Our regional education authority equips 200 schools and colleges for robotics lessons, and the bench arms in use are worn out.
We invite designs for a six-axis desktop robot arm with a two-finger gripper.

1. Quantity: 3,000 complete arms a year.
2. Reach is 280 mm, from the shoulder's axis to the middle of a part picked from above. The gripper carries 150 g at that reach, with the hand at any angle.
3. Duty is pick and place: a part is held for up to 15 s at a time, once in two minutes.
4. Each arm joint turns at least 135° to both sides of upright, with the others folded clear. No leads run along the outside of the arm; one short lead to the gripper is allowed.
5. The gripper takes flat-sided and round parts 10 to 38 mm wide without tipping them.
6. Arm and gripper together weigh at most 1.1 kg. The base stands on a 110 mm square.
7. It runs from the schools' 12 V, 60 W plug-in supplies (5.5 x 2.1 mm plug).
8. Our lessons run on two controllers, which the arm must house with screen, keys and ports in reach: an M5Stack Basic (54 x 54 x 17 mm) in the base, and an M5Stack Atom Matrix (24 x 24 x 12 mm) near the hand.
9. The base fastens to a table with M4 screws or to toy-brick beams (4.8 mm holes on an 8 mm grid). The gripper comes off by hand, on the same kind of pin.
10. Use is indoors, dry, at 10 to 35 °C, by pupils from 12 years. A school technician reaches all boards and plugs with cross-point screwdrivers.
11. Bidders should have, or buy in, the usual means of a small-appliance maker: sheet metal, turning and milling, die casting, plastics moulding and printing, rubber goods, wire forming, circuit boards, motors and catalogue hardware.

---

**What the shoulder has to hold**

The worst case is the arm stretched out level with 150 g in the gripper. I estimate the hand with its load at 265 g, 290 mm out; the head at 75 g, 270 mm; the wrist at 60 g, 225 mm; the forearm at 108 g, 165 mm; and the upper arm at 160 g, 70 mm. That sums to 0.140 kg m, or 1.37 N m. With leads I design for 1.45 N m.

The first question is where the motors go. Keeping them all in the base, with belts to the joints, would take about 0.2 N m off the shoulder: 55 g at 100 mm and three times 21 g at 216 to 290 mm. That leaves 1.25 N m, still a large servo's work, and adds belts through every joint. So each joint gets its own serial bus servo. J1 to J3 take a 12 V one of 0.98 N m rated and 2.9 N m at stall. J4 to J6 and the gripper take a small 6 V one of 0.15 and 0.44 N m. Large servos in the wrist would add 34 g three times, another 0.24 N m at the shoulder, so I accept a tight wrist.

**Links that pass each other**

Folding to 135° leaves 45° between two links. If they lay in one plane, tubes of 23 mm radius would touch out to 23 / tan 22.5° = 56 mm from the joint, half the upper arm. I put the upper arm in its own plane, 71 mm beside column and forearm. Tube to tube that leaves 71 - 24 - 23 = 24 mm. The lengths are 110.4 mm from shoulder to elbow, 106 mm to the wrist and 73.2 mm to the hand's axis.

**One joint, two sizes**

A servo's shaft shouldn't carry the arm's tilting moment alone. Each barrel that holds an arm servo therefore has a thin ball bearing in its mouth, 30 x 42 x 7 mm at J1 to J3 and 25 x 32 x 4 mm at J4 to J6. The next link's hub runs through it to the servo's horn. Four shoulder screws in reamed holes carry the torque. At 2.9 N m on a 14 mm circle each takes 2.9 / (4 x 0.007) = 104 N, about 10 MPa on the plastic. The shoulders seat on the metal horn, so creep doesn't loosen them. The outer ring is bonded with epoxy, because warm plastic grows away from steel.

The leads have to stay inside. A lead twisted along the axis would need a hollow shaft, which these servos lack. Instead a flat lead, 1 mm thick, stands on edge round the hub like a clock spring. At the large joints 350 mm of it makes about four turns tight on the 23.4 mm drum and three against the wall. That gives about 360°, and the joint uses 330°.

Upper arm and forearm are open on one side, so a driver reaches the horn's screws and the hub is moulded in one with the shell. Column, wrist and head stand in line with their joints, and their bends would hide those screws. They get a separate foot, screwed to the horn first.

**Shells**

There are 28 mouldings in each arm, or 84,000 a year, which is too many to print. Die-cast aluminium with the same walls would weigh about 2.4 times as much, on a shoulder with no torque to spare. I choose PC-ABS with 2 mm walls, 1.2 mm ribs and 0.7° of draft. Each limb splits along its widest line into a shell, which holds servo and bearing, and a cover. Most of these moulds then open straight along the servo's axis. The bearing seats are milled afterwards, since a moulded bore wouldn't be round enough.

The base is round, with a porch for the 54 mm controller. The power board stands upright behind it, notched round J1's servo, which keeps the base small. The plate below has M4 inserts and nine toy-brick holes. The small controller sits on a board in the head, behind windows for its face and ports.

**Keeping the fingers parallel**

From 10 to 38 mm each finger moves 14 mm. On simple pivoting jaws 60 mm long that is a 13° tilt, and a flat block would touch only on an edge. Racks and slides stay parallel. But with the pads 30 mm ahead of the guides and friction of 0.3, each guide needs 18 mm plus 14 mm of travel, so with the two guides end to end the body is 64 mm wide, and dust gets into the slides. I use two parallelograms with 31.4 mm links, in a body 58 mm wide. The servo turns one toothed link, which drives the other.

Grip is weakest on small parts. At 10 mm the links' lever is 28.3 mm, so rated torque gives 0.15 / (2 x 0.0283) = 2.6 N a finger. With rubber at an assumed friction of 0.6, two pads hold 3.2 N against a weight of 1.5 N. The driven link is acetal and the follower PA6, since unlike plastics wear better together. Pins are headed stainless steel with clips, and the pads are cut from 2 mm NBR sheet.

**Power and leads**

A three-core bus carries supply, ground and data to every servo. A board in the forearm steps 12 V down to 6 V for the small ones. I estimate 4.4 A with the payload held at full reach, or 53 W. The large servos alone draw 8.1 A if all three stall, so the controller starts the joints on ramps.

**Order of assembly**

Each servo is screwed into its shell. Controller and power board go on the base plate, and the base is closed. From there I work outward: coil the lead, pass it through bearing and hub, bond the bearing, screw the hub to the centred horn with the zero marks in line, plug in, close the cover. The gripper is built aside and pushed on last. For service the covers come off with cross-recessed screws. A large servo comes out only once its joint is opened, and a worn bearing goes with its shell.

**Check against the brief**

- Reach: met at every turn of the hand. To the hand's axis it is 110.4 + 106 + 73.2 = 289.6 mm, and about 2 mm less down at the table. The pads sit 6 mm off that axis, so a part's middle lies at about 294 mm with this offset outward, and at 282 mm with it inward. A forearm of 96 mm would reach only 272 mm there; the 10 mm more cost about 0.04 N m at the shoulder. The last of them keeps the small controller's face off the upper arm when the folded arm brings the head's cover against it.
- 150 g at full reach: met on torque with the hand pointing down. The shoulder needs 1.45 of 2.9 N m and J4 0.23 of 0.44 N m. Missed for any hand angle: at the worst one J4 needs about 0.41 N m, which leaves almost nothing for acceleration. J5 needs at most 0.3 of 0.44 N m, so J4 alone must get a large servo with the large bearing, which adds 0.11 N m at the shoulder (34 g and 17 g, at 215 mm) and widens the forearm's end. The shoulder then needs 1.56 N m, and whether the 6 V board still fits behind J4's servo is to be checked. The pads' friction is to be tested.
- Duty: to be tested. J2 and J4 run above their rated torque, and so does J5 with the hand turned sideways, so heat decides, at 35 °C above all. Even empty, the stretched arm asks 1.02 N m of J2, and 1.13 N m with J4's larger joint, so the controller must fold it between picks.
- Turning: met with the other joints folded clear; the joints have ±165° and J6 ±175°. J2 meets the base past 151° and J3 the column past 157°, and J4 brings the head against the elbow past about 160°. With J3 folded to 118°, J4 brings the head against the upper arm past about 90°. With the arm left straight, J2 brings the fingertips to the table just short of level. The arm has no hard stops, so the controller keeps these limits. With the supply off it can't, and a joint turned on by hand would tear its lead. Each joint must get a stop at the ends of its range.
- Leads: met inside the arm. The gripper's free loop over J6's whole range is to be tested.
- Parts 10 to 38 mm: met; the pads open from 5.8 to 43 mm and stay parallel, so they don't tip a part. From full opening to 10 mm the tips come 19 mm forward, and the controller must raise the hand as they close.
- Mass: met, 0.94 kg; with J4's larger joint about 1 kg, to be weighed.
- Base: met, 91 x 98 mm over the keys.
- Supply: the jack takes the 5.5 x 2.1 mm plug; to be tested at 53 of 60 W.
- Controllers: met for screens, USB-C, pin headers, Grove sockets and all keys but the small controller's reset key. Missed for that key and the controllers' other openings, which stay covered. Head cover and base shell must get windows for them; their places have to be measured on the controllers, and the head's must keep clear of the cover's screw well.
- Fastening: met with M4 screws; the hold of the toy-brick pins is to be tested. The arm can't stand loose, as it tips with about 1 N m beyond the rim against 0.16 N m from base and column. So a printed label on the base, beside the supply's jack, tells pupils to fasten it before they plug in.
- Gripper off by hand: met by two snap pins. Their hold with the gripper level, about 8 N each, is to be tested.
- Access with cross-point drivers: met, but the arm lifts off with the base's shell. Two screws under the column's cover hold the column's shell to its foot; if they clamped the cover too, the arm would have to be held while the cover is off.
- Volume: met by moulding; no costing done.

There are no brakes. When the supply is pulled the drives stop, and the arm may sink. Pupils' hands may be below, so its fall with 150 g has to be measured. If it can hurt, a relay on the power board must short the 12 V rail as the supply goes, so that the motors of J2 and J3 brake, and the fall be measured again.

The model that follows doesn't yet have J4's large servo and bearing, the joints' stops, the controllers' further windows or the relay. Its release waits for J4's joint and the measured fall; the windows and stops must be in before the moulds are cut.

design.py (build123d, millimetres) builds the pieces and their assembly, and ends with product, the parts list, where each made piece names the folder of its shop programs. Its other words: bodies: what moves as one, the first standing still; joins: how the copies of a body hold; joints: a tree, each at 0 in the pose drawn; stops: copies that meet at the end of a range; loops: pins that close a linkage; couples: gears, screws, belts and cables; cables: drawn only; order: each copy with the way it comes from, and how far; show: about six seconds of the product at work; stands: false if it is held, hung or bolted down; mounted: what a wall, door or bench holds; carries: the load of its use; yearly: how many are made in a year; spec: the ratings, loads, sizes and flows of such a product; drives: what moves each axis; tools: tool points with their payload. Part 1 of 3:

FILE: design.py
"""Six-axis desktop arm, 280 mm reach, with its adaptive two-finger gripper."""

import math
from functools import cache
from typing import NamedTuple

from build123d import *


# ---------------------------------------------------------------- axes
SHOULDER_HEIGHT = 131.5
UPPER_LENGTH = 110.4
FORE_LENGTH = 106
UPPER_OFFSET = 71  # from the plane of column and forearm to that of the upper arm
WRIST_OFFSET = 64.6
HEAD_OFFSET = 73.2
FLANGE_OFFSET = 45.6
POSE = (-7.5, -58, -118.3, -24.5, 10, -83)  # J1 to J6, from the upright arm
TRAVEL = (165, 165, 165, 165, 165, 175)  # to each side of the upright arm
TOOL_TURN = 90  # of the gripper on the flange: its lead faces the head's socket in the middle of J6's range
JOINT_GAP = 0.4

# ---------------------------------------------------------------- mouldings
WALL = 2
RIB = 1.2
DRAFT, LEAST = 0.7, 0.55  # degrees: on walls, and in holes and on seats
SEAM = 0.1  # between a shell and its cover
PLAY = 0.15  # a side, round what lies in a pocket
LEAD_IN = 0.4
PILOT, PILOT_DEPTH = 1.6, 7.5  # for 2 mm tapping screws
CLEARANCE = 2.4
BOSS = 4.4
WELL = 4.6
TOWER = 7  # round a screw well
STOUT_PILOT, STOUT_CLEARANCE, STOUT_BOSS = 2.3, 3.2, 6.2  # for 2.9 mm tapping screws

# Toy-brick pin system (LEGO Technic)
BRICK_HOLE, BRICK_PITCH, BRICK_DEPTH, BRICK_PIN = 4.8, 8, 7, 15.8  # a pin's lip springs out behind the hole's depth
BRICK_RECESS, BRICK_RECESS_DEPTH = 6.2, 0.8
BRICK_REAMED = 4.76  # 3/16 inch, in the flange: tight on a pin all along


class Joint(NamedTuple):
    """The parts of one size of joint; depths are below the mouth of the barrel that holds the servo."""

    size: str
    bore: float  # bearing
    outside: float
    width: float
    deck: float  # depth of the face that the servo's case bears on
    horn: float  # depth of the horn's face
    horn_d: float
    horn_circle: float
    horn_screw: float  # and the horn's thickness
    shoulder: float  # of those screws: it fits a reamed hole, and carries the torque
    head: float  # of those screws
    drum: float  # diameter of the hub behind the bearing, which the lead winds on
    floor: float  # thickness of the hub at the horn
    boss: float  # round the servo's output; it centres the servo in the deck
    window: tuple  # in hub and deck, for the lead and its plug: length, width
    window_r: tuple  # how far off the axis it lies in the hub and in the deck
    ribs: int  # on the deck, which carry the lead's coil


LARGE = Joint("Large", 30, 42, 7, 16, 11.5, 20, 14, 3, 4, 6, 23.4, 2.6, 20.7, (10.6, 5.2), (10.4, 16.8), 8)  # bearing 6806
SMALL = Joint("Small", 25, 32, 4, 16.5, 11, 11.8, 8, 2, 3, 5, 16.4, 2.1, 12, (9, 4.8), (7.9, 12), 6)  # bearing 6705
ELBOW = LARGE._replace(deck=23.3, horn=18.8)  # the same parts, in the long barrel of J3
LAST = SMALL._replace(deck=15, horn=9.5, ribs=0)  # J6, which no lead passes
BOND = 0.06  # on the diameter round an outer ring, for epoxy: warm plastic grows away from steel, and would lose a press fit
HUB_PRESS = 0.05  # on a hub's diameter in its inner ring, where warming tightens it
BOSS_PLAY, SHOULDER_PLAY = 0.06, 0.02  # on the diameter
NIP = 0.1  # a horn screw's head presses the hub's floor so far, before its shoulder seats on the horn
TIGHT = 0.02  # interference a side, on plugs and pins
LEDGE, RACE = 0.8, 1.5  # under an outer ring, and the width of a ring's face
COIL_ROOM, COIL_HEIGHT = 5, 3.4  # from a bearing down to the ribs, and to the middle of the coil that stands on them
COILS = (350, 350, 350, 260, 240)  # lead between the windows of J1 to J5: from tight on the drum to slack at the wall is over 360 degrees

# Large bus servo (STS3215 size): output at the origin, case toward -x
BIG_NOSE, BIG_TAIL, BIG_WIDTH, BIG_HEIGHT = 10.1, 35.1, 24.7, 29
BIG_HOLES = [(x, y) for x in (-8.3, -29) for y in (-10.25, 10.25)]
BIG_SOCKET = (-13.5, 5.1)  # x and y of its two sockets, side by side in the underside
JAW_LENGTH, JAW_THICK, JAW_DEPTH = 4.6, 3, 3.4  # the two jaws that hold its tail against the torque
# Small bus servo (STS3032 size)
MINI_NOSE, MINI_TAIL, MINI_WIDTH, MINI_HEIGHT = 6, 17.2, 12.1, 25
MINI_LUG, MINI_LUG_DEPTH, MINI_LUG_THICK = 4.4, 5, 1.6
MINI_HOLES = [(8.3, 0), (-19.5, 0)]
MINI_OUTLET = (-5.5, -15)  # x and z at which its fixed lead leaves


class Plug(NamedTuple):
    """A keyed plug, and the side-entry socket that takes it."""

    # Their latches and solder tails are left off
    ways: int
    pitch: float
    width: float
    thick: float
    depth: float  # in the socket
    length: float
    socket: tuple  # width, height, length
    setback: float  # from the socket's mouth to its pins


TRUNK_PLUG = Plug(3, 3, 9.8, 3.2, 7, 14, (12.7, 4.4, 9.9), 8.9)  # Molex Micro-Fit 3.0
BUS_PLUG = Plug(3, 2.5, 8.2, 3.6, 4, 6.7, (9.9, 4.9, 7.9), 6.6)  # Molex 5264
FLAT_PLUG = Plug(3, 2, 7.4, 1.4, 4, 7, (10, 2, 6.9), 7.5)  # Molex Pico-Lock 2.0
WRIST_PLUG = Plug(3, 2, 6.4, 3.4, 4, 6.7, (7.9, 4.8, 7.6), 6.25)  # JST PH
GRIPPER_PLUG = WRIST_PLUG._replace(length=10.5)
INLINE_PLUG = WRIST_PLUG._replace(socket=(7.9, 4.8, 9))  # in a socket on a lead
LINK_PLUG = Plug(8, 2, 16.4, 3.4, 4, 6.7, (17.9, 4.8, 7.6), 6.25)  # JST PH
CARRIER_PLUG = LINK_PLUG._replace(socket=(19.9, 5.5, 7.6), setback=7.25)  # in a surface-mount socket
GROVE_PLUG = Plug(4, 2, 8.4, 3.6, 4, 6.7, (9.8, 5, 7.5), 6.25)  # Grove (HY2.0)
WIRE = 1.2
FLAT_WIRE, BEND = 1, 3.5  # the thickness of the flat leads in the arm (three cores of 22 AWG in FEP), and their least radius
SPLICE = (5, 2.2, 4.4)  # where a branch is crimped onto a trunk: length, thickness, width
COLUMN_SPLICE, UPPER_SPLICE, WRIST_SPLICE = (-54, 11.2, -2.5), (-75, 11.2, 3), (-33, 7.7, -2.5)


class Link(NamedTuple):
    """A bent tube. It runs along -x from the origin, where its servo's axis (z) crosses it."""

    sections: tuple  # (inner point, outer point, half width), at each open end and each mitre
    blends: tuple  # at each mitre: (inside, outside before it, outside after it)
    tongues: tuple  # (x of a barrel, its outward direction, height to which the cover reaches there)
    mouth: float  # height of the servo's barrel


def across(x, radius):
    """The section of an open end of the tube."""
    return ((x, radius), (x, -radius), radius)


def mitre(x, way, tube, barrel, sides=0.45):
    """The section where the tube turns into a barrel, which swells toward it from its mouth: by SWELL in its plane, and by sides across."""
    return ((x - way * (barrel + SWELL), tube), (x + way * (barrel + SWELL), -tube), max((tube + barrel) / 2, barrel + sides))


def mouth(x, way, z, radius):
    """The section of a barrel's end."""
    return ((x - way * radius, z), (x + way * radius, z), radius)


# ---------------------------------------------------------------- links
BASE_HEIGHT = 70.3
NECK_R = 23.7  # both sides of J1 and J2
COLUMN_R, COLUMN_MOUTH, COLUMN_RING = 24, 32.5, 8
COLUMN_END = BASE_HEIGHT + COLUMN_RING + SEAM - SHOULDER_HEIGHT
UPPER_R, ELBOW_R, UPPER_MOUTH = 23, 23, 39.8
UPPER_ROOT = UPPER_OFFSET - COLUMN_MOUTH - JOINT_GAP
FORE_R, FORE_TIP_R, FORE_MOUTH = 22, 20, 31
FORE_ROOT = UPPER_OFFSET - UPPER_MOUTH - JOINT_GAP
WRIST_R, WRIST_MOUTH, WRIST_RING = 18.8, 35, 5.5
WRIST_END = FORE_MOUTH + WRIST_RING + SEAM - WRIST_OFFSET
HEAD_MOUTH, HEAD_BACK = 32.6, 26
HEAD_END = WRIST_MOUTH + WRIST_RING + SEAM - HEAD_OFFSET
SWELL = 0.75  # of a barrel from its mouth to the mitre, for draft
LARGE_TONGUE, SMALL_TONGUE = 15.5, 11.5

COLUMN_LINK = Link(
    (across(COLUMN_END, NECK_R), mitre(0, 1, COLUMN_R, NECK_R, 0.65), mouth(0, 1, COLUMN_MOUTH, NECK_R)),
    ((5.5, 32, 38),), ((0, 1, LARGE_TONGUE),), COLUMN_MOUTH)
UPPER_LINK = Link(
    (mouth(-UPPER_LENGTH, -1, UPPER_ROOT, NECK_R), mitre(-UPPER_LENGTH, -1, UPPER_R, NECK_R),
     mitre(0, 1, UPPER_R, ELBOW_R), mouth(0, 1, UPPER_MOUTH, ELBOW_R)),
    ((5.5, 37, 32), (5.5, 32, 37)), ((-UPPER_LENGTH, -1, LARGE_TONGUE), (0, 1, LARGE_TONGUE)), UPPER_MOUTH)
FORE_LINK = Link(
    (mouth(-FORE_LENGTH, -1, FORE_ROOT, ELBOW_R), mitre(-FORE_LENGTH, -1, FORE_R, ELBOW_R, 0.6),
     mitre(0, 1, FORE_TIP_R, WRIST_R), mouth(0, 1, FORE_MOUTH, WRIST_R)),
    ((5.5, 36, 32), (5.5, 27, 30)), ((-FORE_LENGTH, -1, LARGE_TONGUE), (0, 1, SMALL_TONGUE)), FORE_MOUTH)
WRIST_LINK = Link(
    (across(WRIST_END, WRIST_R), mitre(0, 1, WRIST_R + 0.2, WRIST_R, 0.75), mouth(0, 1, WRIST_MOUTH, WRIST_R)),
    ((5, 26, 29),), ((0, 1, SMALL_TONGUE),), WRIST_MOUTH)
HEAD_LINK, HEAD_BACK_LINK = (Link(
    (across(HEAD_END, WRIST_R), mitre(0, 1, WRIST_R + 0.2, WRIST_R), mouth(0, 1, end, WRIST_R)),
    ((4.5, 4, 4),), (), end) for end in (HEAD_MOUTH, HEAD_BACK))

COVER_SCREW_LARGE, COVER_SCREW_SMALL, ROOT_SCREW = 17.3, 12.9, 20  # outward from a barrel's axis
ROOT_WELL = 4.2  # to keep a wall
BOSS_LENGTH = 9.5  # below a deck
ROOT_BOSS = LARGE_TONGUE  # height at which cover and shell meet round the screw at a link's root
INDEX_WIDTH, INDEX_LENGTH, INDEX_DEPTH = 2.5, 4.2, 0.35  # the zero marks on both sides of every joint
BASE_INDEX_LENGTH = 3
FLANGE_INDEX = -45  # J6's angle when its marks meet
LUG = 3  # thickness of the two lugs by which a foot carries its link
COLUMN_COLLAR, COLUMN_LUG_RISE, COLUMN_LUG_Y, COLUMN_LUG_WIDTH = 4, 9, 17, 7
COLUMN_LUG_X = COLUMN_END + COLUMN_LUG_RISE
WRIST_COLLAR, WRIST_LUG_RISE, WRIST_LUG_Y = 2, 4.5, 13
EAR_LENGTH, EAR_RISE, EAR_R, EAR_THICK = 5.8, 3, 15, 3.5  # on a wrist foot, for the cover's screw
COLUMN_EAR_R = EAR_R + NECK_R - WRIST_R  # the same on the column's foot
COLUMN_TABS, UPPER_TABS, FORE_TABS, HEAD_TABS = (-31,), (-82, -60, -38), (-70, -50, -30), (-22,)
FORE_BOARD_SIZE, FORE_BOARD_THICK, FORE_BOARD_AT = (48, 24), 1.6, (-54, 0, 9.5)  # the middle of its back
FORE_BOARD_HOLES = [(-20.5, -8.8), (11.5, 8.8)]
INLINE_AT = (-11.5, -8.9, 6)  # the mouth of the socket for J5's lead, beside its servo

# ---------------------------------------------------------------- head and flange
HEAD_BOARD_Z, HEAD_BOARD_THICK, HEAD_BOARD_R = -8.1, 1.2, 16.4  # z of its face toward the flange
HEAD_BOARD_TAIL = (-26, 12.2)  # x of its end and half its width in the neck
HEAD_BOARD_HOLES = [(-15.2, 9), (-15.2, -9)]
HEAD_SCREW = (-3.6, 15.2)
ATOM, ATOM_HEIGHT, ATOM_FACE = 24, 12, 21.6  # M5Stack Atom Matrix
ATOM_GROVE_Z, ATOM_USB_Z = 3.2, 8.3  # from its back
ATOM_PIN_X, ATOM_PIN_Y = 2.6, 7.62  # of the first pin of each row, at its USB end
ATOM_ROWS = ((5, ATOM_PIN_Y), (4, -ATOM_PIN_Y))  # the pins that it plugs onto: ways and y
STRIP_BODY, STRIP_PIN, STRIP_PIN_LENGTH, STRIP_TAIL, STRIP_HOLE = 2.54, 0.64, 5.8, 3, 1  # a standard 2.54 pin strip
HEADER_WAYS, HEADER_PITCH, HEADER_X = 7, 2.54, 13.9
HEADER_THICK, HEADER_LENGTH, HEADER_SETBACK = 2.5, 5, 6.5  # a low-profile socket strip
HEADER_SLOT = (21, 5, -7.2)  # width, height, z
PORT_WINDOW = (14, 11.5, -18)  # passes the body of a USB Type-C plug, 12.35 x 6.5
SIDE_WINDOW = (10, 6, -6)
SIDE_SOCKET_Y = -16.1
FLANGE_RING, FACE_R = 12, 16.6
FACE_SCREWS_R, FACE_SCREW_SEAT = 13.5, 1.8

# ---------------------------------------------------------------- base
BASE_R, BASE_TOP_R, BASE_SHOULDER, BASE_NECK = 45.3, 44.4, 57, 66
BASE_ROUND, BASE_THROAT = 10, 5
PORCH_HALF, PORCH_FRONT, PORCH_HEIGHT, PORCH_CORNER, PORCH_BLEND = 29.2, -51.7, 57.3, 6.5, 9
CORE, CORE_DEPTH, CORE_CORNER, CORE_Z, CORE_BACK = 54, 17, 5, 28.5, -34.3  # M5Stack Basic
SCREEN, SCREEN_Y = (41.8, 30.4), 0.3
KEY, KEY_HEIGHT, KEY_PITCH, KEY_Y = (8, 4.8), 2, 12.1, -21.4
CORE_HEADER_Y, CORE_HEADER_SLOT = -38, 3
CORE_SCREWS = [(-8, 9), (8, 9)]  # x and z
MBUS_X, MBUS_ROWS = 20.5, 15  # its module bus (M-Bus): a socket of two rows, sunk in its back
CARRIER_THICK, CARRIER_STRIP, CARRIER_ARM = 1.2, (8, 41), (4, -1, 23)  # width and height; x of its end, y of its middle, height
CORE_PORT_Y, CORE_USB_Z, CORE_RESET_Z = -44.8, 28.5, 42  # its USB-C socket and reset key, on the left
USB_WINDOW, RESET_WINDOW = (6.8, 13), (5.6, 9)
CORE_GAP = 0.3  # over it
BASE_WELL, BASE_WELL_X, BASE_WELL_Y = 7.3, 22, 23.7
BASE_POSTS = [(sx * BASE_WELL_X, sy * BASE_WELL_Y, 30 if sy < 0 else 20) for sx in (-1, 1) for sy in (-1, 1)]  # x, y, height
BASE_PINS = [(x, y) for x in (-16, 0, 16) for y in (0, 16)] + [(0, 32), (-32, 0), (32, 0)]
BASE_INSERT, FLANGE_INSERT = (5, 6), (3.5, 4)  # diameter and length of M4 and M2.5 inserts
BASE_INSERT_BOSS = 9.5  # at the foot of each post, as high as the insert's hole is deep
PLATE_FLAT = 42.4  # at the plate's rear, for its gate
PLATE, SILL = 2.8, 1.4  # the plate under the controller
POWER_BOARD_Y, POWER_BOARD_THICK = -11.4, 1.6  # y of its front face
POWER_BOARD_X, POWER_BOARD_Z, POWER_BOARD_NOTCH = (-39.5, 38), (3, 50), (17, 24)  # the notch clears the servo
POWER_BOARD_SCREW_Z = 26
GROVE_X, GROVE_Z, GROVE_WINDOW = -38.7, (27.3, 40), (6.6, 10.4)
JACK_X, JACK_Z, JACK_HOLE = -36.6, 13.3, 11.5
JACK_WIDTH, JACK_HEIGHT, JACK_RISE, JACK_LENGTH = 9, 11, 6.5, 14.4  # barrel jack 5.5 x 2.1, PJ-102AH
JACK_SETBACK, JACK_PIN = 13.7, 1.6
JACK_PINS = [(JACK_X + JACK_SETBACK - back, JACK_Z - aside) for back, aside in ((0, 0), (6, 0), (3, 4.7))]
JACK_TUCK = 3.4  # the board slides so far along its lips, to bring the jack under the post
LABEL, LABEL_Z, LABEL_SWEEP, LABEL_TURN = 0.2, (14, 40), 44, 165  # thickness, heights, and degrees round the base: beside the jack
TRUNK_SOCKET_X, BUS_SOCKET_X, LINK_SOCKET_Z = -7, 5.5, 40
TRUNK_PEG, TRUNK_PEG_SETBACK = 3, 4.6

# ---------------------------------------------------------------- gripper: x across, y forward, z toward the servo box
GRIP_HALF, GRIP_LENGTH, GRIP_CORNER, GRIP_EDGE, GRIP_WALL = 29, 63, 3, 2.5, 1.8
GRIP_FRONT, GRIP_SPLIT, GRIP_RIM, GRIP_BACK = 14, 3.8, -2, -8.5
GRIP_SLOT_Y = 20  # where the slot for the links begins
BOX_X, BOX_Y, BOX_TOP, BOX_CORNER, BOX_EDGE = (-26.6, 11.6), (21.5, 41.6), 34.5, 2, 1.2
GRIP_SCREWS = [(-24, 9), (24, 9), (0, 46)]
GRIP_TONGUE_X, GRIP_TONGUE_WIDTH = 18, 6
LEAD_Y = 29.5
RELIEF, RELIEF_POST = (-20, 19.5), 6  # the post that the lead is bent round
PALM_X, PALM_Y, PALM_BACK = 22, (2, 30), -25
PALM_SCREWS = [(-17.6, 26), (17.6, 6)]
GEAR_X, GEAR_Y, PIVOT_X, PIVOT_Y = 12, 33.4, 5, 55.4
LINK_LENGTH, LINK_OPEN, LINK_TRAVEL = 31.4, 16.5, 52
MODULE, TEETH, PRESSURE_ANGLE, BACKLASH, SECTOR_TEETH = 1, 24, 20, 0.2, 8
GEAR_BOTTOM, GEAR_TOP, ARM_ROOT_R, ARM_TIP_R, ARM_POCKET = -0.8, 3.2, 9, 3.3, 1.2
GRIP_HORN_Z = 1.7
STOP_R, STOP_ANGLE, STOP_SPAN, STOP_THICK = 7.2, -55, 40, 2.2  # a curved lug that bears the servo's stall torque
EYE_R, EYE_RISE, EYE_HOLE, END_PLAY = 4.4, 0.5, 3, 0.2  # all eyes are reamed
TOE_IN = 0.3  # degrees: what the pins' play lets a gripping finger splay
SEAT, SEAT_HALF, SEAT_TOP = 0.2, 13, GRIP_FRONT - GRIP_EDGE  # the flat pad by which it sits on the flange
CHIN_HALF, CHIN_END = 7, -14.5  # the pad's lip under the palm
FINGER_Z = -6  # middle plane of fingers and plain links
CHEEK_GAP, CHEEK, CHEEK_HALF = 14, 2.5, 4.5
BRIDGE, BRIDGE_THICK = (17, 23), 2.2  # from the body's pivot
SHANK_R, SHANK_WEB, HEEL_HALF = 4.2, 2.4, 4.8
KNUCKLE_HALF, CRANK_EYE = CHEEK_GAP / 2 - END_PLAY, (FINGER_Z + HEEL_HALF + END_PLAY, GEAR_TOP + EYE_RISE)  # between a plain link's cheeks; the ends of a geared link's eye
TIP_Y, TIP_X, TIP_HALF, TIP_CORNER = (6.2, 30.4), (-11.6, 0.5), 10, 1.5
CORE_X, CORE_HALF = -6, 7  # the finger's own end, inside its cap
TIP_PEGS, TIP_PEG = (12, 24.5), 2.4
PAD = 2
PIN, PIN_HEAD, PIN_HEAD_HEIGHT, PIN_END, PIN_CHAMFER = 2.95, 4.6, 1, 1.1, 0.3
CLIP_GROOVE, CLIP_OUTSIDE, CLIP_THICK, GROOVE_WIDTH = 1.9, 4.5, 0.5, 0.6  # DIN 6799 1.9
LONG_GRIP = CHEEK_GAP + 2 * (CHEEK + EYE_RISE) + END_PLAY
SHORT_GRIP = GEAR_TOP + EYE_RISE - FINGER_Z + HEEL_HALF + END_PLAY
AXLE, AXLE_LENGTH, AXLE_Z, AXLE_PLAY = 3, 16, -6.5, 0.06  # ISO 2338, shut in between body and cover
AXLE_BORE = 3.03  # in the follower


# ================================================================ features that the mouldings share
def slope(length, degrees=DRAFT):
    return abs(length) * math.tan(math.radians(degrees))


def post(x, y, start, end, d, draft=DRAFT):
    """A round boss, pin or hole along z: d across at start, widening toward end."""
    place = Plane((x, y, start), (1, 0, 0), (0, 0, end - start))
    if not draft:
        return Solid.make_cylinder(d / 2, abs(end - start), place)
    return Solid.make_cone(d / 2, d / 2 + slope(end - start, draft), abs(end - start), place)


def block(xs, ys, start, end, draft=DRAFT, corner=0):
    """A rib, pad or pocket along z: xs by ys at start, widening toward end."""
    grow = slope(end - start, draft)
    outlines = []
    for z, more in ((start, 0), (end, grow)):
        x0, x1, y0, y1 = min(xs) - more, max(xs) + more, min(ys) - more, max(ys) + more
        outline = Wire.make_polygon([(x0, y0, z), (x1, y0, z), (x1, y1, z), (x0, y1, z)])
        outlines.append(outline.fillet_2d(corner + more, outline.vertices()) if corner else outline)
    return Solid.make_loft(outlines, ruled=True) if draft else Solid.extrude(Face(outlines[0]), (0, 0, end - start))


def turned(*profile, sweep=360):
    """A body of revolution about z from (radius, z) corners."""
    return Solid.revolve(Face(Wire.make_polygon([(r, 0, z) for r, z in profile])), sweep, Axis.Z)


def sideways(direction, solid):
    """Lays a feature that is drawn along z along "+X", "-X", "+Y" or "-Y"; its own y then points along z."""
    turn = {"-Y": 0, "+X": 90, "+Y": 180, "-X": -90}[direction]
    return Rot(0, 0, turn) * Rot(90, 0, 0) * solid


def about(centre, size):
    return (centre - size / 2, centre + size / 2)


def spaced(count, radius, first=0):
    """Points evenly round a circle."""
    turns = (math.radians(first + 360 * k / count) for k in range(count))
    return [(radius * math.cos(turn), radius * math.sin(turn)) for turn in turns]


@cache
def skin(link, wall=0.0):
    """A link's outer body, or with wall the room in it: straight tubes, and a parabolic blend over each mitre."""
    rows = []
    for (xi, zi), (xo, zo), half in link.sections:
        dx, dz = (math.copysign(wall, b - a) if a != b else 0 for a, b in ((xi, xo), (zi, zo)))
        sunk = wall if zi == zo else 0  # a barrel's end is closed
        past = 1 if xi == xo and wall else 0  # the tube's end is open
        rows.append((Vector(xi + dx - past, 0, zi + dz - sunk), Vector(xo - dx - past, 0, zo - dz - sunk), half - wall))

    def toward(corner, other, inner, outer):
        i, o = (inner + wall) / (other[0] - corner[0]).length, (outer - wall) / (other[1] - corner[1]).length
        return corner[0] + (other[0] - corner[0]) * i, corner[1] + (other[1] - corner[1]) * o, corner[2] + (other[2] - corner[2]) * (i + o) / 2

    spans, last = [], rows[0]
    for before, corner, after, (inner, outer_in, outer_out) in zip(rows, rows[1:], rows[2:], link.blends):
        start, end = toward(corner, before, inner, outer_in), toward(corner, after, inner, outer_out)
        spans += [[last, start], [start, corner, end]]
        last = end
    spans.append([last, rows[-1]])

    round_half = [1, 1 / 3, 1 / 3, 1]  # the weights that make four poles a true half ellipse

    def poles(row, side):
        bulge = Vector(0, 2 * side * row[2], 0)
        return [row[0], row[0] + bulge, row[1] + bulge, row[1]]

    sides = [Face.make_bezier_surface([poles(row, side) for row in span], [round_half] * len(span)) for span in spans for side in (1, -1)]
    ends = [Face(Wire([Edge.make_bezier(*poles(row, side), weights=round_half) for side in (1, -1)])) for row in (rows[0], rows[-1])]
    return Solid(Shell(sides + ends))


def cover_side(link, lift=0.0, reach=200):
    """All that lies on the cover's side of the seam, which follows the link's widest line."""
    edges, level = [], []
    for x, way, height in link.tongues:
        foot, top, far = (x - way * (height + 5), 0, lift), (x, 0, height + lift), (x + way * reach / 2, 0, height + lift)
        edges += [Edge.make_bezier(foot, (x - way * 3, 0, lift), top), Edge.make_line(top, far)]
        level.append((foot, far))
    if len(level) < 2:
        level.insert(0, ((-reach, 0, lift),) * 2)
    if len(level) < 2:
        level.append(((reach, 0, lift),) * 2)
    (foot_a, far_a), (foot_b, far_b) = level
    corners = [far_a, (far_a[0], 0, -reach), (far_b[0], 0, -reach), far_b]
    edges += [Edge.make_line(foot_a, foot_b), *(Edge.make_line(a, b) for a, b in zip(corners, corners[1:]))]
    return Solid.extrude(Face(Wire(edges)).moved(Pos(0, -reach / 2, 0)), (0, reach, 0))


def inside_of(body, features):
    return [solid for feature in features for solid in (feature & body).solids()]


def inside(link, features):
    """Bosses and ribs, trimmed where they run into the link's wall."""
    return inside_of(skin(link, WALL / 2), features)


def well(x, y, floor, way, d=WELL, hole=CLEARANCE, depth=50):
    """A screw's well, open toward way (1 or -1 along z), and the hole through its floor."""
    return [post(x, y, floor, floor + way * depth, d), post(x, y, floor + way, floor - way * (WALL + 0.3), hole, 0)]


def pilot(x, y, start, way, depth=PILOT_DEPTH, d=PILOT):
    """The cored hole for a tapping screw that enters at start and runs toward way, with its lead-in."""
    rim, r = d / 2 + LEAD_IN * 0.75, d / 2 + slope(3, LEAST)
    profile = [(0, -0.3), (rim, -0.3), (rim, 0), (r, LEAD_IN), (r - slope(depth, LEAST), depth), (0, depth)]
    return Pos(x, y, start) * turned(*((r, way * z) for r, z in profile))


def eye_hole(x, y, d=EYE_HOLE):
    """A pin's hole, cored small and reamed."""
    return post(x, y, -CHEEK_GAP, CHEEK_GAP, d, 0)


def brick_hole(x, y, face, way, draft=LEAST, from_outside=False):
    """A hole for a toy-brick pin, with the recess for its collar; it runs from face toward way, and is drafted toward its core pin's root."""
    ends = (face + way * (BRICK_RECESS_DEPTH - 0.1), face + way * (BRICK_DEPTH + 0.3))
    return [post(x, y, *(ends[::-1] if from_outside else ends), BRICK_HOLE, draft),
            post(x, y, face - way, face + way * BRICK_RECESS_DEPTH, BRICK_RECESS, 0)]


def insert_hole(x, y, face, way, d, length):
    """The catalogue's hole for a brass insert that is melted in from face."""
    return post(x, y, face + way * (length + 1), face - way, d - 4 * TIGHT, LEAST)


def index_marks(x, z, radius, turns=(90, -90), length=INDEX_LENGTH):
    """Round-ended zero marks on a barrel, open toward its end at z."""
    floor, start, end = radius - INDEX_DEPTH, z - length, z + length
    slot = sideways("+X", block(about(0, INDEX_WIDTH), (start, end), radius - 2, radius + 4, 0, INDEX_WIDTH / 2 - 0.05))
    mark = slot - post(0, 0, end + 1, start - 1, 2 * (floor - slope(length + 1)))
    return [Pos(x, 0, 0) * Rot(0, 0, turn) * mark for turn in turns]


def locating_tabs(link, xs):
    """Ribs on a shell's wall that reach across the seam and centre the cover."""
    (x0, half0), (x1, half1) = [((inner[0] + outer[0]) / 2, half) for inner, outer, half in link.sections[:-1]][-2:]
    places = [(x, side, half0 + (half1 - half0) * (x - x0) / (x1 - x0) - WALL) for x in xs for side in (1, -1)]
    return ([block(about(x, RIB), (side * (r - 2.5), side * (r + 3)), 0.6, r + WALL) for x, side, r in places]
            + [block(about(x, RIB - 0.2), (side * (r - 2.3), side * (r - 0.35)), -2.5, 1) for x, side, r in places])


def cover_tower(x, way, top):
    """The tower round a cover's screw well, tied to the wall."""
    return [post(x, 0, top, -30, TOWER), block((x, x + way * 9), about(0, 2 * RIB), top - 0.5, -30)]


# ================================================================ the two halves of every joint
def bearing_cup(joint, top):
    """The hollow of a servo's barrel: the bearing's seat, and under it a smooth chamber where the lead lies on edge on ribs, coiled like a clock spring."""
    r, seat, floor = (joint.outside + BOND) / 2, top - joint.width, top - joint.deck + WALL
    chamber = joint.outside / 2 - LEDGE
    bore = turned((0, floor), (chamber - slope(seat - floor), floor), (chamber, seat), (r, seat),
                  (r, top - LEAD_IN), (r + LEAD_IN, top), (r + LEAD_IN, top + 1), (0, top + 1))
    rib = block((joint.drum / 2 + 0.4, r), about(0, RIB), seat - COIL_ROOM, floor - 1)
    return bore - [Rot(0, 0, 90 + 360 * (k + 0.5) / joint.ribs) * rib for k in range(joint.ribs)]


def small_servo_bosses(deck):
    return [post(x, y, deck - MINI_LUG_DEPTH, deck + 6, BOSS - 0.3) for x, y in MINI_HOLES]


def deck_holes(joint, top):
    """Through a barrel's deck: the pilot for the servo's output boss, milled in line with the bearing's seat, and the window for the lead."""
    deck, (length, width), r = top - joint.deck, joint.window, (joint.boss + BOSS_PLAY) / 2
    opening = turned((0, deck - 0.1), (r + LEAD_IN, deck - 0.1), (r, deck + LEAD_IN - 0.1), (r, deck + WALL + 1), (0, deck + WALL + 1))
    if joint.size == "Small":
        opening -= small_servo_bosses(deck)
    return [opening, block(about(0, length), about(joint.window_r[1], width), deck - 0.5, deck + WALL + 1, 0, 1)]


def large_servo_holes(joint, top):
    """Two screws through the deck, two down wells from outside, and the gap between the jaws with its lead-in."""
    deck, (tail, _) = top - joint.deck, BIG_HOLES[2]
    seat, tips, gap = deck + WALL, deck - JAW_DEPTH, (about(tail, 2 * JAW_LENGTH), about(0, BIG_WIDTH - 2 * TIGHT))
    return ([post(x, y, seat + 1, seat - WALL - 1, CLEARANCE, 0) for x, y in BIG_HOLES[:2]]
            + [cut for x, y in BIG_HOLES[2:] for cut in well(x, y, seat, 1, depth=12)]
            + [block(*gap, deck, tips, 0), block(*gap, tips + LEAD_IN, tips - 0.1, 45)])


def large_servo_tail(deck, top):
    """Two pads for the servo's tail, each with a jaw beside the case."""
    half = BIG_WIDTH / 2
    return [feature for x, y in BIG_HOLES[2:] for feature in (
        post(x, y, deck, top, TOWER - 0.4),
        block(about(x, JAW_LENGTH), (math.copysign(half - 0.3, y), math.copysign(half + JAW_THICK, y)), deck - JAW_DEPTH, top))]


def large_servo_mount(joint, link):
    """The deck across a barrel, the seat of the servo's tail, and the boss for the cover's screw."""
    deck = link.mouth - joint.deck
    return [post(0, 0, deck, link.mouth, joint.outside + 2 * WALL), *large_servo_tail(deck, link.mouth),
            post(COVER_SCREW_LARGE, 0, deck - BOSS_LENGTH, deck + 1, BOSS)]


def small_servo_mount(joint, link):
    """The deck across a barrel, bosses for the servo's lugs, and the boss for the screw of a cover that has a tongue."""
    deck = link.mouth - joint.deck
    features = [post(0, 0, deck, link.mouth, joint.outside + 3 * WALL), *small_servo_bosses(deck)]
    if link.tongues:
        features += [post(COVER_SCREW_SMALL, 0, deck - BOSS_LENGTH, deck + 1, BOSS),
                     block((MINI_HOLES[0][0], COVER_SCREW_SMALL), about(0, 3), deck - MINI_LUG_DEPTH + 0.3, deck + 1)]
    return features


def small_servo_holes(joint, link):
    lugs = link.mouth - joint.deck - MINI_LUG_DEPTH
    return [pilot(x, y, lugs, 1, 5.5) for x, y in MINI_HOLES]


def hub_outline(joint, wall=0.0):
    """The hub as (radius, z) corners, or with wall its hollow; z = 0 is the mouth of the barrel that it runs in."""
    r, drum = (joint.bore + HUB_PRESS) / 2 - wall, joint.drum / 2 - wall * 0.7
    start, tip = -JOINT_GAP - 1 - wall, joint.horn - wall * joint.floor / WALL
    seat = joint.width - wall * 0.9
    draft = DRAFT if wall else 0  # the seat is milled straight
    return [(0, start), (r + slope(seat - start, draft), start), (r, seat - LEAD_IN), (r - LEAD_IN, seat),
            (drum, seat + 0.3), (drum - slope(tip - seat), tip), (0, tip)]


def hub(joint):
    """The hub that runs through the bearing. The horn is its only stop, so that nothing pulls or pushes the servo's shaft."""
    return turned(*hub_outline(joint))


def hub_window(joint):
    """For the lead; its plug passes beside a lead that lies there already."""
    length, width = joint.window
    return block(about(0, length), about(joint.window_r[0], width), joint.horn + 1, -JOINT_GAP - WALL - 1, corner=1)


def horn_places(joint):
    return spaced(4, joint.horn_circle / 2, 45)


def hub_hollow(joint):
    """The hub's hollow, and the reamed holes for the horn's screws."""
    screws = [post(x, y, joint.horn + 1, joint.horn - joint.floor - 0.5, joint.shoulder, 0) for x, y in horn_places(joint)]
    return [turned(*hub_outline(joint, WALL)), *screws]


def root_place(link):
    """Where the hub stands on the first barrel of a link that has two."""
    (inner, z), (outer, _), _ = link.sections[0]
    return Pos((inner + outer) / 2, 0, z + JOINT_GAP)


def root_boss(link):
    """The boss for the cover's screw under the hub, against the barrel's wall."""
    at = root_place(link).position
    return [block((at.X - ROOT_SCREW + BOSS / 2, at.X - ROOT_SCREW - 9), about(0, BOSS), ROOT_BOSS, at.Z, corner=1.8)]


def root_pilot(link):
    at = root_place(link).position
    return pilot(at.X - ROOT_SCREW, 0, ROOT_BOSS, 1, min(at.Z - ROOT_BOSS - 3, 16))


def wrist_lugs(end):
    """Where the screws pass through a wrist foot's lugs, in the link whose tube ends at x = end."""
    return [(end + WRIST_LUG_RISE, side * WRIST_LUG_Y) for side in (-1, 1)]


def lug_bosses(end):
    return [block(about(x, BOSS - 0.4), (y - math.copysign(BOSS / 2, y), 2 * y), LUG / 2, WRIST_R, corner=1.5) for x, y in wrist_lugs(end)]


def lug_pilots(end):
    return [pilot(x, y, LUG / 2, 1) for x, y in wrist_lugs(end)]


def ear_pad(end, way, r=EAR_R):
    """The pad on a cover's wall that bears on the foot's ear; way is the side of z on which the wall lies."""
    return block((end + 0.2, end + EAR_LENGTH), about(0, 5.6), way * r, way * (r + 4))


def ear_well(end, way, r=EAR_R):
    return well(end + EAR_RISE, 0, way * (r + WALL), way, WELL - 0.4, depth=4)


# ================================================================ base
def base_round(wall=0.0):
    """The round body of the base, or with wall the room in it."""
    rise = (BASE_NECK - BASE_SHOULDER) / (BASE_TOP_R - NECK_R)
    drop = wall * math.hypot(1, rise)
    shoulder = (BASE_TOP_R - wall, BASE_SHOULDER + wall * rise - drop)
    if wall:
        cup, deck = NECK_R - 1.4 + wall * 0.6, BASE_HEIGHT - LARGE.deck + WALL - wall
        corners = [(0, -1), (BASE_R - wall, -1), shoulder, (cup, BASE_NECK - drop), (cup - 0.2, deck), (0, deck)]
    else:
        corners = [(0, 0), (BASE_R, 0), shoulder, (NECK_R + 0.1, BASE_NECK), (NECK_R, BASE_HEIGHT), (0, BASE_HEIGHT)]
    with BuildSketch(Plane.XZ) as profile:
        Polygon(*corners, align=None)
        fillet(profile.vertices().sort_by_distance((*shoulder, 0))[0], BASE_ROUND - wall)
        if not wall:
            fillet(profile.vertices().sort_by_distance((NECK_R, BASE_NECK, 0))[0], BASE_THROAT)
    return Solid.revolve(profile.sketch.face(), 360, Axis.Z)


def porch(half, height, corner, front, back):
    """The upright frame round the controller, or the room in it: half wide at the floor, from y = front to back."""
    lean = slope(height, LEAST)
    outline = Wire.make_polygon([(-half, front, -1), (half, front, -1), (half - lean, front, height), (-half + lean, front, height)])
    return Solid.extrude(Face(outline.fillet_2d(corner, outline.vertices().sort_by(Axis.Z)[-2:])), (0, back - front, 0))


def porch_room():
    return porch(CORE / 2 + 0.7, CORE_Z + CORE / 2 + CORE_GAP, CORE_CORNER, PORCH_FRONT - 30, CORE_BACK + 5)


def base_ports(side):
    """What a slide forms in the base's left (-1) or right (1) wall."""
    direction, start = "+X" if side > 0 else "-X", CORE / 2 + 0.1
    ports = [block(about(side * CORE_HEADER_Y, CORE_HEADER_SLOT), about(CORE_Z, 15 * HEADER_PITCH + 1), start, 70, corner=0.5)]
    if side < 0:
        middle = POWER_BOARD_Y - GROVE_PLUG.socket[1] / 2
        ports += [block(about(-middle, GROVE_WINDOW[0]), about(z, GROVE_WINDOW[1]), 37, 70, corner=0.5) for z in GROVE_Z]
        ports += [block(about(-CORE_PORT_Y, width), about(z, height), start, 70, corner=1.5) for (width, height), z in ((USB_WINDOW, CORE_USB_Z), (RESET_WINDOW, CORE_RESET_Z))]
        ports.append(post(JACK_RISE - POWER_BOARD_Y, JACK_Z, 34, 70, JACK_HOLE))
    return [sideways(direction, port) for port in ports]


BASE_MOUNT = Rot(0, 0, -90)  # J1's servo lies with its tail to the rear
BASE_WINDOW = Rot(0, 0, 90)  # and the window in its deck to the left


@cache
def make_base_shell():
    deck = BASE_HEIGHT - LARGE.deck
    with BuildPart() as shell:
        add(base_round())
        add(porch(PORCH_HALF, PORCH_HEIGHT, PORCH_CORNER, PORCH_FRONT, -10).split(Plane.XY))
        creases = [edge for edge in shell.edges(Select.NEW) if edge.center().Z > 1]
        fillet(creases, PORCH_BLEND)
        split(bisect_by=Plane((0, PORCH_FRONT + 0.1, 0), z_dir=(0, 1, -slope(1, LEAST))))
        add([base_round(WALL), porch_room()], mode=Mode.SUBTRACT)
        add(inside_of(base_round(), [
            *(post(x, y, height, BASE_HEIGHT, BASE_WELL + 3.2) for x, y, height in BASE_POSTS),
            *(BASE_MOUNT * feature for feature in large_servo_tail(deck, BASE_HEIGHT)),
            *(block(about(x, RIB), (CORE_BACK + 0.3, CORE_BACK + 4), 47, BASE_HEIGHT) for x in (-13, 13))]))  # stops behind the controller
        add([cut for x, y, height in BASE_POSTS for cut in well(x, y, height + WALL, 1, BASE_WELL, STOUT_CLEARANCE)], mode=Mode.SUBTRACT)
        add(bearing_cup(LARGE, BASE_HEIGHT), mode=Mode.SUBTRACT)
        add([BASE_WINDOW * cut for cut in deck_holes(LARGE, BASE_HEIGHT)], mode=Mode.SUBTRACT)
        add([BASE_MOUNT * cut for cut in large_servo_holes(LARGE, BASE_HEIGHT)], mode=Mode.SUBTRACT)
        add(index_marks(0, BASE_HEIGHT, NECK_R, (0, 180), BASE_INDEX_LENGTH), mode=Mode.SUBTRACT)
        add(block(about(0, 8 * HEADER_PITCH + 1), about(CORE_HEADER_Y, CORE_HEADER_SLOT), CORE_Z + CORE / 2, BASE_NECK, corner=0.5), mode=Mode.SUBTRACT)
        add(base_ports(-1) + base_ports(1), mode=Mode.SUBTRACT)
    return shell.part


def base_plate_holes():
    """What the three slides form: pilots for the board's screws, holes for the controller's, and a notch for the jack in the left front post."""
    rear = [sideways("+Y", pilot(side * BASE_WELL_X, POWER_BOARD_SCREW_Z, POWER_BOARD_Y, -1, 7)) for side in (-1, 1)]
    front = [sideways("-Y", post(x, z, -CORE_BACK - 3, 80, 3.4, 0)) for x, z in CORE_SCREWS]
    notch = block((-POWER_BOARD_Y - 1.4, JACK_HEIGHT + 0.3 - POWER_BOARD_Y), about(JACK_Z, JACK_WIDTH + 0.8), -JACK_X - JACK_LENGTH - 0.4, 80, corner=0.3)
    return rear, front, [sideways("-X", notch)]

@cache
def make_base_plate():
    # Closes the base, and carries the controller and the power board
    front = POWER_BOARD_Y + slope(POWER_BOARD_SCREW_Z - PLATE, LEAST)
    with BuildPart() as plate:
        with BuildSketch():
            Circle(BASE_R - WALL - 0.25)
            with Locations((0, PORCH_FRONT + 0.1)):
                Rectangle(CORE + 1, 25, align=(Align.CENTER, Align.MIN))
            split(bisect_by=Plane.XZ.offset(-PLATE_FLAT))
        extrude(amount=PLATE)
        add(block(about(0, 2 * CORE), (PORCH_FRONT - 1, CORE_BACK), SILL, PLATE + 1, 0), mode=Mode.SUBTRACT)
        add([post(x, y, height, 1, STOUT_BOSS, 2.2) for x, y, height in BASE_POSTS])
        add([post(x, y, BASE_INSERT[1] + 1, 1, BASE_INSERT_BOSS) for x, y, _ in BASE_POSTS])
        for x, y, height in BASE_POSTS:
            if y < 0:  # a rib from each front post to the board, which leans with its draft
                add(block(about(x, 3.6), (y, POWER_BOARD_Y - slope(height - 0.5 - POWER_BOARD_SCREW_Z, LEAST)), height - 0.5, 1, LEAST))
        add([block(about(x, 4), ys, 5, 1) for x in (-27, 27) for ys in ((front + POWER_BOARD_THICK + PLAY, front + 3.5), (front - 2, front - PLAY))])  # lips for its edge
        for x, z in CORE_SCREWS:  # brackets for the controller
            add(block(about(x, 10.4), (CORE_BACK + 0.07, CORE_BACK + WALL - 0.07), z + 4, 1, LEAST))
            add([block(about(x + side * 4.5, RIB), (CORE_BACK + 1, CORE_BACK + 6), z + 2, 1) for side in (-1, 1)])
        add([post(x, y, BRICK_DEPTH, 1, BRICK_HOLE + 2.8) for x, y in BASE_PINS])
        add([cut for x, y in BASE_PINS for cut in brick_hole(x, y, 0, 1)], mode=Mode.SUBTRACT)
        for x, y, height in BASE_POSTS:  # an M4 insert from below, the shell's screw from above
            add([insert_hole(x, y, 0, 1, *BASE_INSERT), post(x, y, height - 10.5, 1, 3.4, 1.5), pilot(x, y, height, -1, 9, STOUT_PILOT)], mode=Mode.SUBTRACT)
        add([cut for cuts in base_plate_holes() for cut in cuts], mode=Mode.SUBTRACT)
    return plate.part


@cache
def make_power_board():
    # Stands across the base, parts to the front; x as in the product, y up
    (left, right), (bottom, top), (notch, sill) = POWER_BOARD_X, POWER_BOARD_Z, POWER_BOARD_NOTCH
    with BuildPart() as board:
        with BuildSketch() as outline:
            Polygon((left, bottom), (right, bottom), (right, top), (notch, top), (notch, sill), (-notch, sill), (-notch, top), (left, top), align=None)
            fillet(outline.vertices(), 1)
            with Locations((-BASE_WELL_X, POWER_BOARD_SCREW_Z), (BASE_WELL_X, POWER_BOARD_SCREW_Z)):
                Circle(1.1, mode=Mode.SUBTRACT)
            with Locations(*JACK_PINS):
                Circle(JACK_PIN / 2, mode=Mode.SUBTRACT)
            with Locations((TRUNK_SOCKET_X, sill - TRUNK_PEG_SETBACK)):
                Circle(TRUNK_PEG / 2, mode=Mode.SUBTRACT)
        extrude(amount=POWER_BOARD_THICK)
    return board.part


MBUS_PINS = [(side * HEADER_PITCH / 2, ((MBUS_ROWS - 1) / 2 - row) * HEADER_PITCH) for row in range(MBUS_ROWS) for side in (-1, 1)]


@cache
def make_carrier_board():
    # Plugs into the controller's module bus and lies against its back; seen from behind, about the controller's middle
    end, middle, height = CARRIER_ARM
    with BuildPart() as board:
        with BuildSketch() as outline:
            with Locations((-MBUS_X, 0)):
                Rectangle(*CARRIER_STRIP)
            with Locations((-MBUS_X, middle)):
                Rectangle(MBUS_X - end, height, align=(Align.MIN, Align.CENTER))
            fillet(outline.vertices(), 1)
            with Locations(*((x - MBUS_X, y) for x, y in MBUS_PINS)):
                Circle(STRIP_HOLE / 2, mode=Mode.SUBTRACT)
        extrude(amount=CARRIER_THICK)
    return board.part


# ================================================================ feet: the hubs of the links that stand in line with their joint
def foot_ring(radius, height, bore):
    """A foot's disc and outer ring."""
    face = -JOINT_GAP
    return turned((0, face), (radius - slope(height), face), (radius, -height), (bore, -height), (bore - slope(height), face - WALL), (0, face - WALL))


def collar(radius, height, length):
    """The part of a foot that stands inside the tube."""
    r, end = radius - WALL - 0.1, -height - length
    return turned((r - 1.9, -1), (r + 0.5, -1), (r + 0.5, -height), (r, -height), (r - slope(length), end + LEAD_IN), (r - LEAD_IN, end), (r - 1.6, end))


def column_lug_holes():
    """Through the two lugs, and the pilot in the ear."""
    face = -COLUMN_RING - SEAM
    holes = [post(side * COLUMN_LUG_Y, face - COLUMN_LUG_RISE, -LUG, 45, STOUT_CLEARANCE, 0) for side in (-1, 1)]
    return [sideways("-X", hole) for hole in (*holes, post(0, face - EAR_RISE, COLUMN_EAR_R - EAR_THICK - 1, 45, PILOT, 0))]


@cache
def make_column_foot():
    tip = -COLUMN_RING - SEAM - COLUMN_LUG_RISE - 4.4
    with BuildPart() as foot:
        add(foot_ring(NECK_R, COLUMN_RING, NECK_R - WALL))
        add(collar(NECK_R, COLUMN_RING, COLUMN_COLLAR) - block((-NECK_R, -15), about(0, 8), -20, 0, 0))  # open at the ear
        add([block(about(0, LUG - 0.1), about(side * COLUMN_LUG_Y, COLUMN_LUG_WIDTH), tip, -1, LEAST) for side in (-1, 1)])
        add(block((EAR_THICK - COLUMN_EAR_R, 0.03 - COLUMN_EAR_R), about(0, 4.4), -COLUMN_RING - EAR_LENGTH, -1, LEAST))
        add(hub(LARGE))
        add([*hub_hollow(LARGE), hub_window(LARGE), *column_lug_holes()], mode=Mode.SUBTRACT)
        add(index_marks(0, -JOINT_GAP, NECK_R - slope(COLUMN_RING)), mode=Mode.SUBTRACT)
    return foot.part


def wrist_lug_holes():
    """Through the two lugs, and the pilot in the ear."""
    face = -WRIST_RING - SEAM
    holes = [post(side * WRIST_LUG_Y, face - WRIST_LUG_RISE, -LUG, 45, CLEARANCE, 0) for side in (-1, 1)]
    return [sideways("-X", hole) for hole in (*holes, post(0, face - EAR_RISE, EAR_R - EAR_THICK - 1, 45, PILOT, 0))]


@cache
def make_wrist_foot():
    # A piece of its own, so that a driver reaches the horn's screws; its seam runs all round the neck
    tip = -WRIST_RING - SEAM - WRIST_LUG_RISE - 2.8
    with BuildPart() as foot:
        add(foot_ring(WRIST_R, WRIST_RING, WRIST_R - WALL))
        add(collar(WRIST_R, WRIST_RING, WRIST_COLLAR) & block((-9.4, WRIST_R), about(0, 50), -20, 0))  # open beside the ear, to let a plug in
        add([block(about(0, LUG - 0.06), (side * (WRIST_LUG_Y - 2.2), side * (WRIST_LUG_Y + 2.8)), tip, -1, LEAST) for side in (-1, 1)])
        add(block((EAR_THICK - EAR_R, 0.03 - EAR_R), about(0, 4.4), -WRIST_RING - EAR_LENGTH, -1, LEAST))
        add(hub(SMALL))
        add([*hub_hollow(SMALL), hub_window(SMALL), *wrist_lug_holes()], mode=Mode.SUBTRACT)
        add(index_marks(0, -JOINT_GAP, WRIST_R - slope(WRIST_RING)), mode=Mode.SUBTRACT)
    return foot.part


# ================================================================ column
@cache
def make_column_shell():
    link, lugs = COLUMN_LINK, [(COLUMN_LUG_X, side * COLUMN_LUG_Y) for side in (-1, 1)]
    with BuildPart() as shell:
        add(skin(link))
        add([skin(link, WALL), cover_side(link)], mode=Mode.SUBTRACT)
        split(bisect_by=Plane((COLUMN_END + 0.01, 0, 0), z_dir=(1, 0, -slope(1, LEAST))))  # draft on the tube's end
        add(inside(link, [*large_servo_mount(LARGE, link), *locating_tabs(link, COLUMN_TABS),
                          *(post(x, y, LUG / 2, COLUMN_R, STOUT_BOSS - 0.4) for x, y in lugs),
                          *(block(about(x, BOSS), (y, 2 * y), LUG / 2 + 0.3, COLUMN_R) for x, y in lugs)]))
        add(bearing_cup(LARGE, link.mouth), mode=Mode.SUBTRACT)
        add(deck_holes(LARGE, link.mouth) + large_servo_holes(LARGE, link.mouth), mode=Mode.SUBTRACT)
        add(pilot(COVER_SCREW_LARGE, 0, link.mouth - LARGE.deck - BOSS_LENGTH, 1), mode=Mode.SUBTRACT)
        add([pilot(x, y, LUG / 2, 1, 11, STOUT_PILOT) for x, y in lugs], mode=Mode.SUBTRACT)
        add(index_marks(0, link.mouth, NECK_R), mode=Mode.SUBTRACT)
    return shell.part


@cache
def make_column_cover():
    link = COLUMN_LINK
    top = link.mouth - LARGE.deck - BOSS_LENGTH
    with BuildPart() as cover:
        add(skin(link))
        add(skin(link, WALL), mode=Mode.SUBTRACT)
        add(cover_side(link, -SEAM), mode=Mode.INTERSECT)
        split(bisect_by=Plane((COLUMN_END + 0.01, 0, 0), z_dir=(1, 0, slope(1, LEAST))))  # draft on the tube's end
        add(inside(link, [*cover_tower(COVER_SCREW_LARGE, 1, top), ear_pad(COLUMN_END, -1, COLUMN_EAR_R)]))
        add(well(COVER_SCREW_LARGE, 0, top - WALL, -1) + ear_well(COLUMN_END, -1, COLUMN_EAR_R), mode=Mode.SUBTRACT)
    return cover.part


# ================================================================ upper arm and forearm
@cache
def make_upper_arm_shell():
    link, root = UPPER_LINK, root_place(UPPER_LINK)
    with BuildPart() as shell:
        add(skin(link))
        add([skin(link, WALL), cover_side(link)], mode=Mode.SUBTRACT)
        add(inside(link, [*large_servo_mount(ELBOW, link), *root_boss(link), *locating_tabs(link, UPPER_TABS)]))
        add(root * hub(LARGE))
        add([root * cut for cut in (*hub_hollow(LARGE), hub_window(LARGE))], mode=Mode.SUBTRACT)
        add(bearing_cup(ELBOW, link.mouth), mode=Mode.SUBTRACT)
        add(deck_holes(ELBOW, link.mouth) + large_servo_holes(ELBOW, link.mouth), mode=Mode.SUBTRACT)
        add([pilot(COVER_SCREW_LARGE, 0, link.mouth - ELBOW.deck - BOSS_LENGTH, 1), root_pilot(link)], mode=Mode.SUBTRACT)
        add(index_marks(0, link.mouth, ELBOW_R) + index_marks(-UPPER_LENGTH, UPPER_ROOT, NECK_R), mode=Mode.SUBTRACT)
    return shell.part


def long_cover(link, joint, screw_x):
    """The outer half of a link with two barrels, with a screw well in each bend."""
    top, root_x = link.mouth - joint.deck - BOSS_LENGTH, root_place(link).position.X - ROOT_SCREW
    with BuildPart() as cover:
        add(skin(link))
        add(skin(link, WALL), mode=Mode.SUBTRACT)
        add(cover_side(link, -SEAM), mode=Mode.INTERSECT)
        add(inside(link, cover_tower(screw_x, 1, top) + cover_tower(root_x, -1, ROOT_BOSS)))
        add(well(screw_x, 0, top - WALL, -1) + well(root_x, 0, ROOT_BOSS - WALL, -1, ROOT_WELL), mode=Mode.SUBTRACT)
    return cover.part


@cache
def make_upper_arm_cover():
    return long_cover(UPPER_LINK, ELBOW, COVER_SCREW_LARGE)


@cache
def make_forearm_shell():
    link, root = FORE_LINK, root_place(FORE_LINK)
    posts = [(FORE_BOARD_AT[0] + x, -y, FORE_BOARD_AT[2]) for x, y in FORE_BOARD_HOLES]
    with BuildPart() as shell:
        add(skin(link))
        add([skin(link, WALL), cover_side(link)], mode=Mode.SUBTRACT)
        add(inside(link, [*small_servo_mount(SMALL, link), *root_boss(link), *locating_tabs(link, FORE_TABS), *(post(*at, FORE_ROOT, BOSS - 0.2) for at in posts)]))
        add(root * hub(ELBOW))
        add([root * cut for cut in (*hub_hollow(ELBOW), hub_window(ELBOW))], mode=Mode.SUBTRACT)
        add(bearing_cup(SMALL, link.mouth), mode=Mode.SUBTRACT)
        add(deck_holes(SMALL, link.mouth) + small_servo_holes(SMALL, link), mode=Mode.SUBTRACT)
        add([pilot(COVER_SCREW_SMALL, 0, link.mouth - SMALL.deck - BOSS_LENGTH, 1), root_pilot(link), *(pilot(*at, 1, 6.5) for at in posts)], mode=Mode.SUBTRACT)
        add(index_marks(0, link.mouth, WRIST_R) + index_marks(-FORE_LENGTH, FORE_ROOT, ELBOW_R), mode=Mode.SUBTRACT)
    return shell.part


@cache
def make_forearm_cover():
    return long_cover(FORE_LINK, SMALL, COVER_SCREW_SMALL)


@cache
def make_forearm_board():
    # Steps the bus down to 6 V for the small servos; parts toward the cover
    with BuildPart() as board:
        with BuildSketch():
            RectangleRounded(*FORE_BOARD_SIZE, 1)
            with Locations(*FORE_BOARD_HOLES):
                Circle(1.1, mode=Mode.SUBTRACT)
        extrude(amount=FORE_BOARD_THICK)
    return board.part


# ================================================================ wrist
def socket_cradle():
    """A rib with a step in it, in which the socket for J5's lead is bedded in silicone."""
    (x, y, z), (width, height, length) = INLINE_AT, INLINE_PLUG.socket
    xs, side = about(x - length / 2, 2 * RIB), y - height / 2
    return [block(xs, (y + 1, -WRIST_R), z + width / 2, WRIST_R), block(xs, (side - 0.05, -WRIST_R), z + 1, z + width / 2 + 0.5, LEAST)]


@cache
def make_wrist_shell():
    link = WRIST_LINK
    with BuildPart() as shell:
        add(skin(link))
        add([skin(link, WALL), cover_side(link)], mode=Mode.SUBTRACT)
        add(inside(link, small_servo_mount(SMALL, link) + lug_bosses(WRIST_END) + socket_cradle()))
        add(bearing_cup(SMALL, link.mouth), mode=Mode.SUBTRACT)
        add(deck_holes(SMALL, link.mouth) + small_servo_holes(SMALL, link), mode=Mode.SUBTRACT)
        add([pilot(COVER_SCREW_SMALL, 0, link.mouth - SMALL.deck - BOSS_LENGTH, 1), *lug_pilots(WRIST_END)], mode=Mode.SUBTRACT)
        add(index_marks(0, link.mouth, WRIST_R, (0, 180)), mode=Mode.SUBTRACT)
    return shell.part


@cache
def make_wrist_cover():
    link = WRIST_LINK
    top = link.mouth - SMALL.deck - BOSS_LENGTH
    with BuildPart() as cover:
        add(skin(link))
        add(skin(link, WALL), mode=Mode.SUBTRACT)
        add(cover_side(link, -SEAM), mode=Mode.INTERSECT)
        add(inside(link, [*cover_tower(COVER_SCREW_SMALL, 1, top), ear_pad(WRIST_END, -1)]))
        add(well(COVER_SCREW_SMALL, 0, top - WALL, -1) + ear_well(WRIST_END, -1), mode=Mode.SUBTRACT)
    return cover.part


# ================================================================ head and flange
def head_ports():
    """The header's slot and the ports' window on top of the head, and the window for the gripper's plug at its side."""
    top = [sideways("+X", block(about(0, width), about(z, height), 12.6, 45, corner=corner))
           for (width, height, z), corner in ((HEADER_SLOT, 1.5), (PORT_WINDOW, 1))]
    width, height, z = SIDE_WINDOW
    return top, [sideways("-Y", block(about(0, width), about(z, height), 15, 45, corner=0.5))]
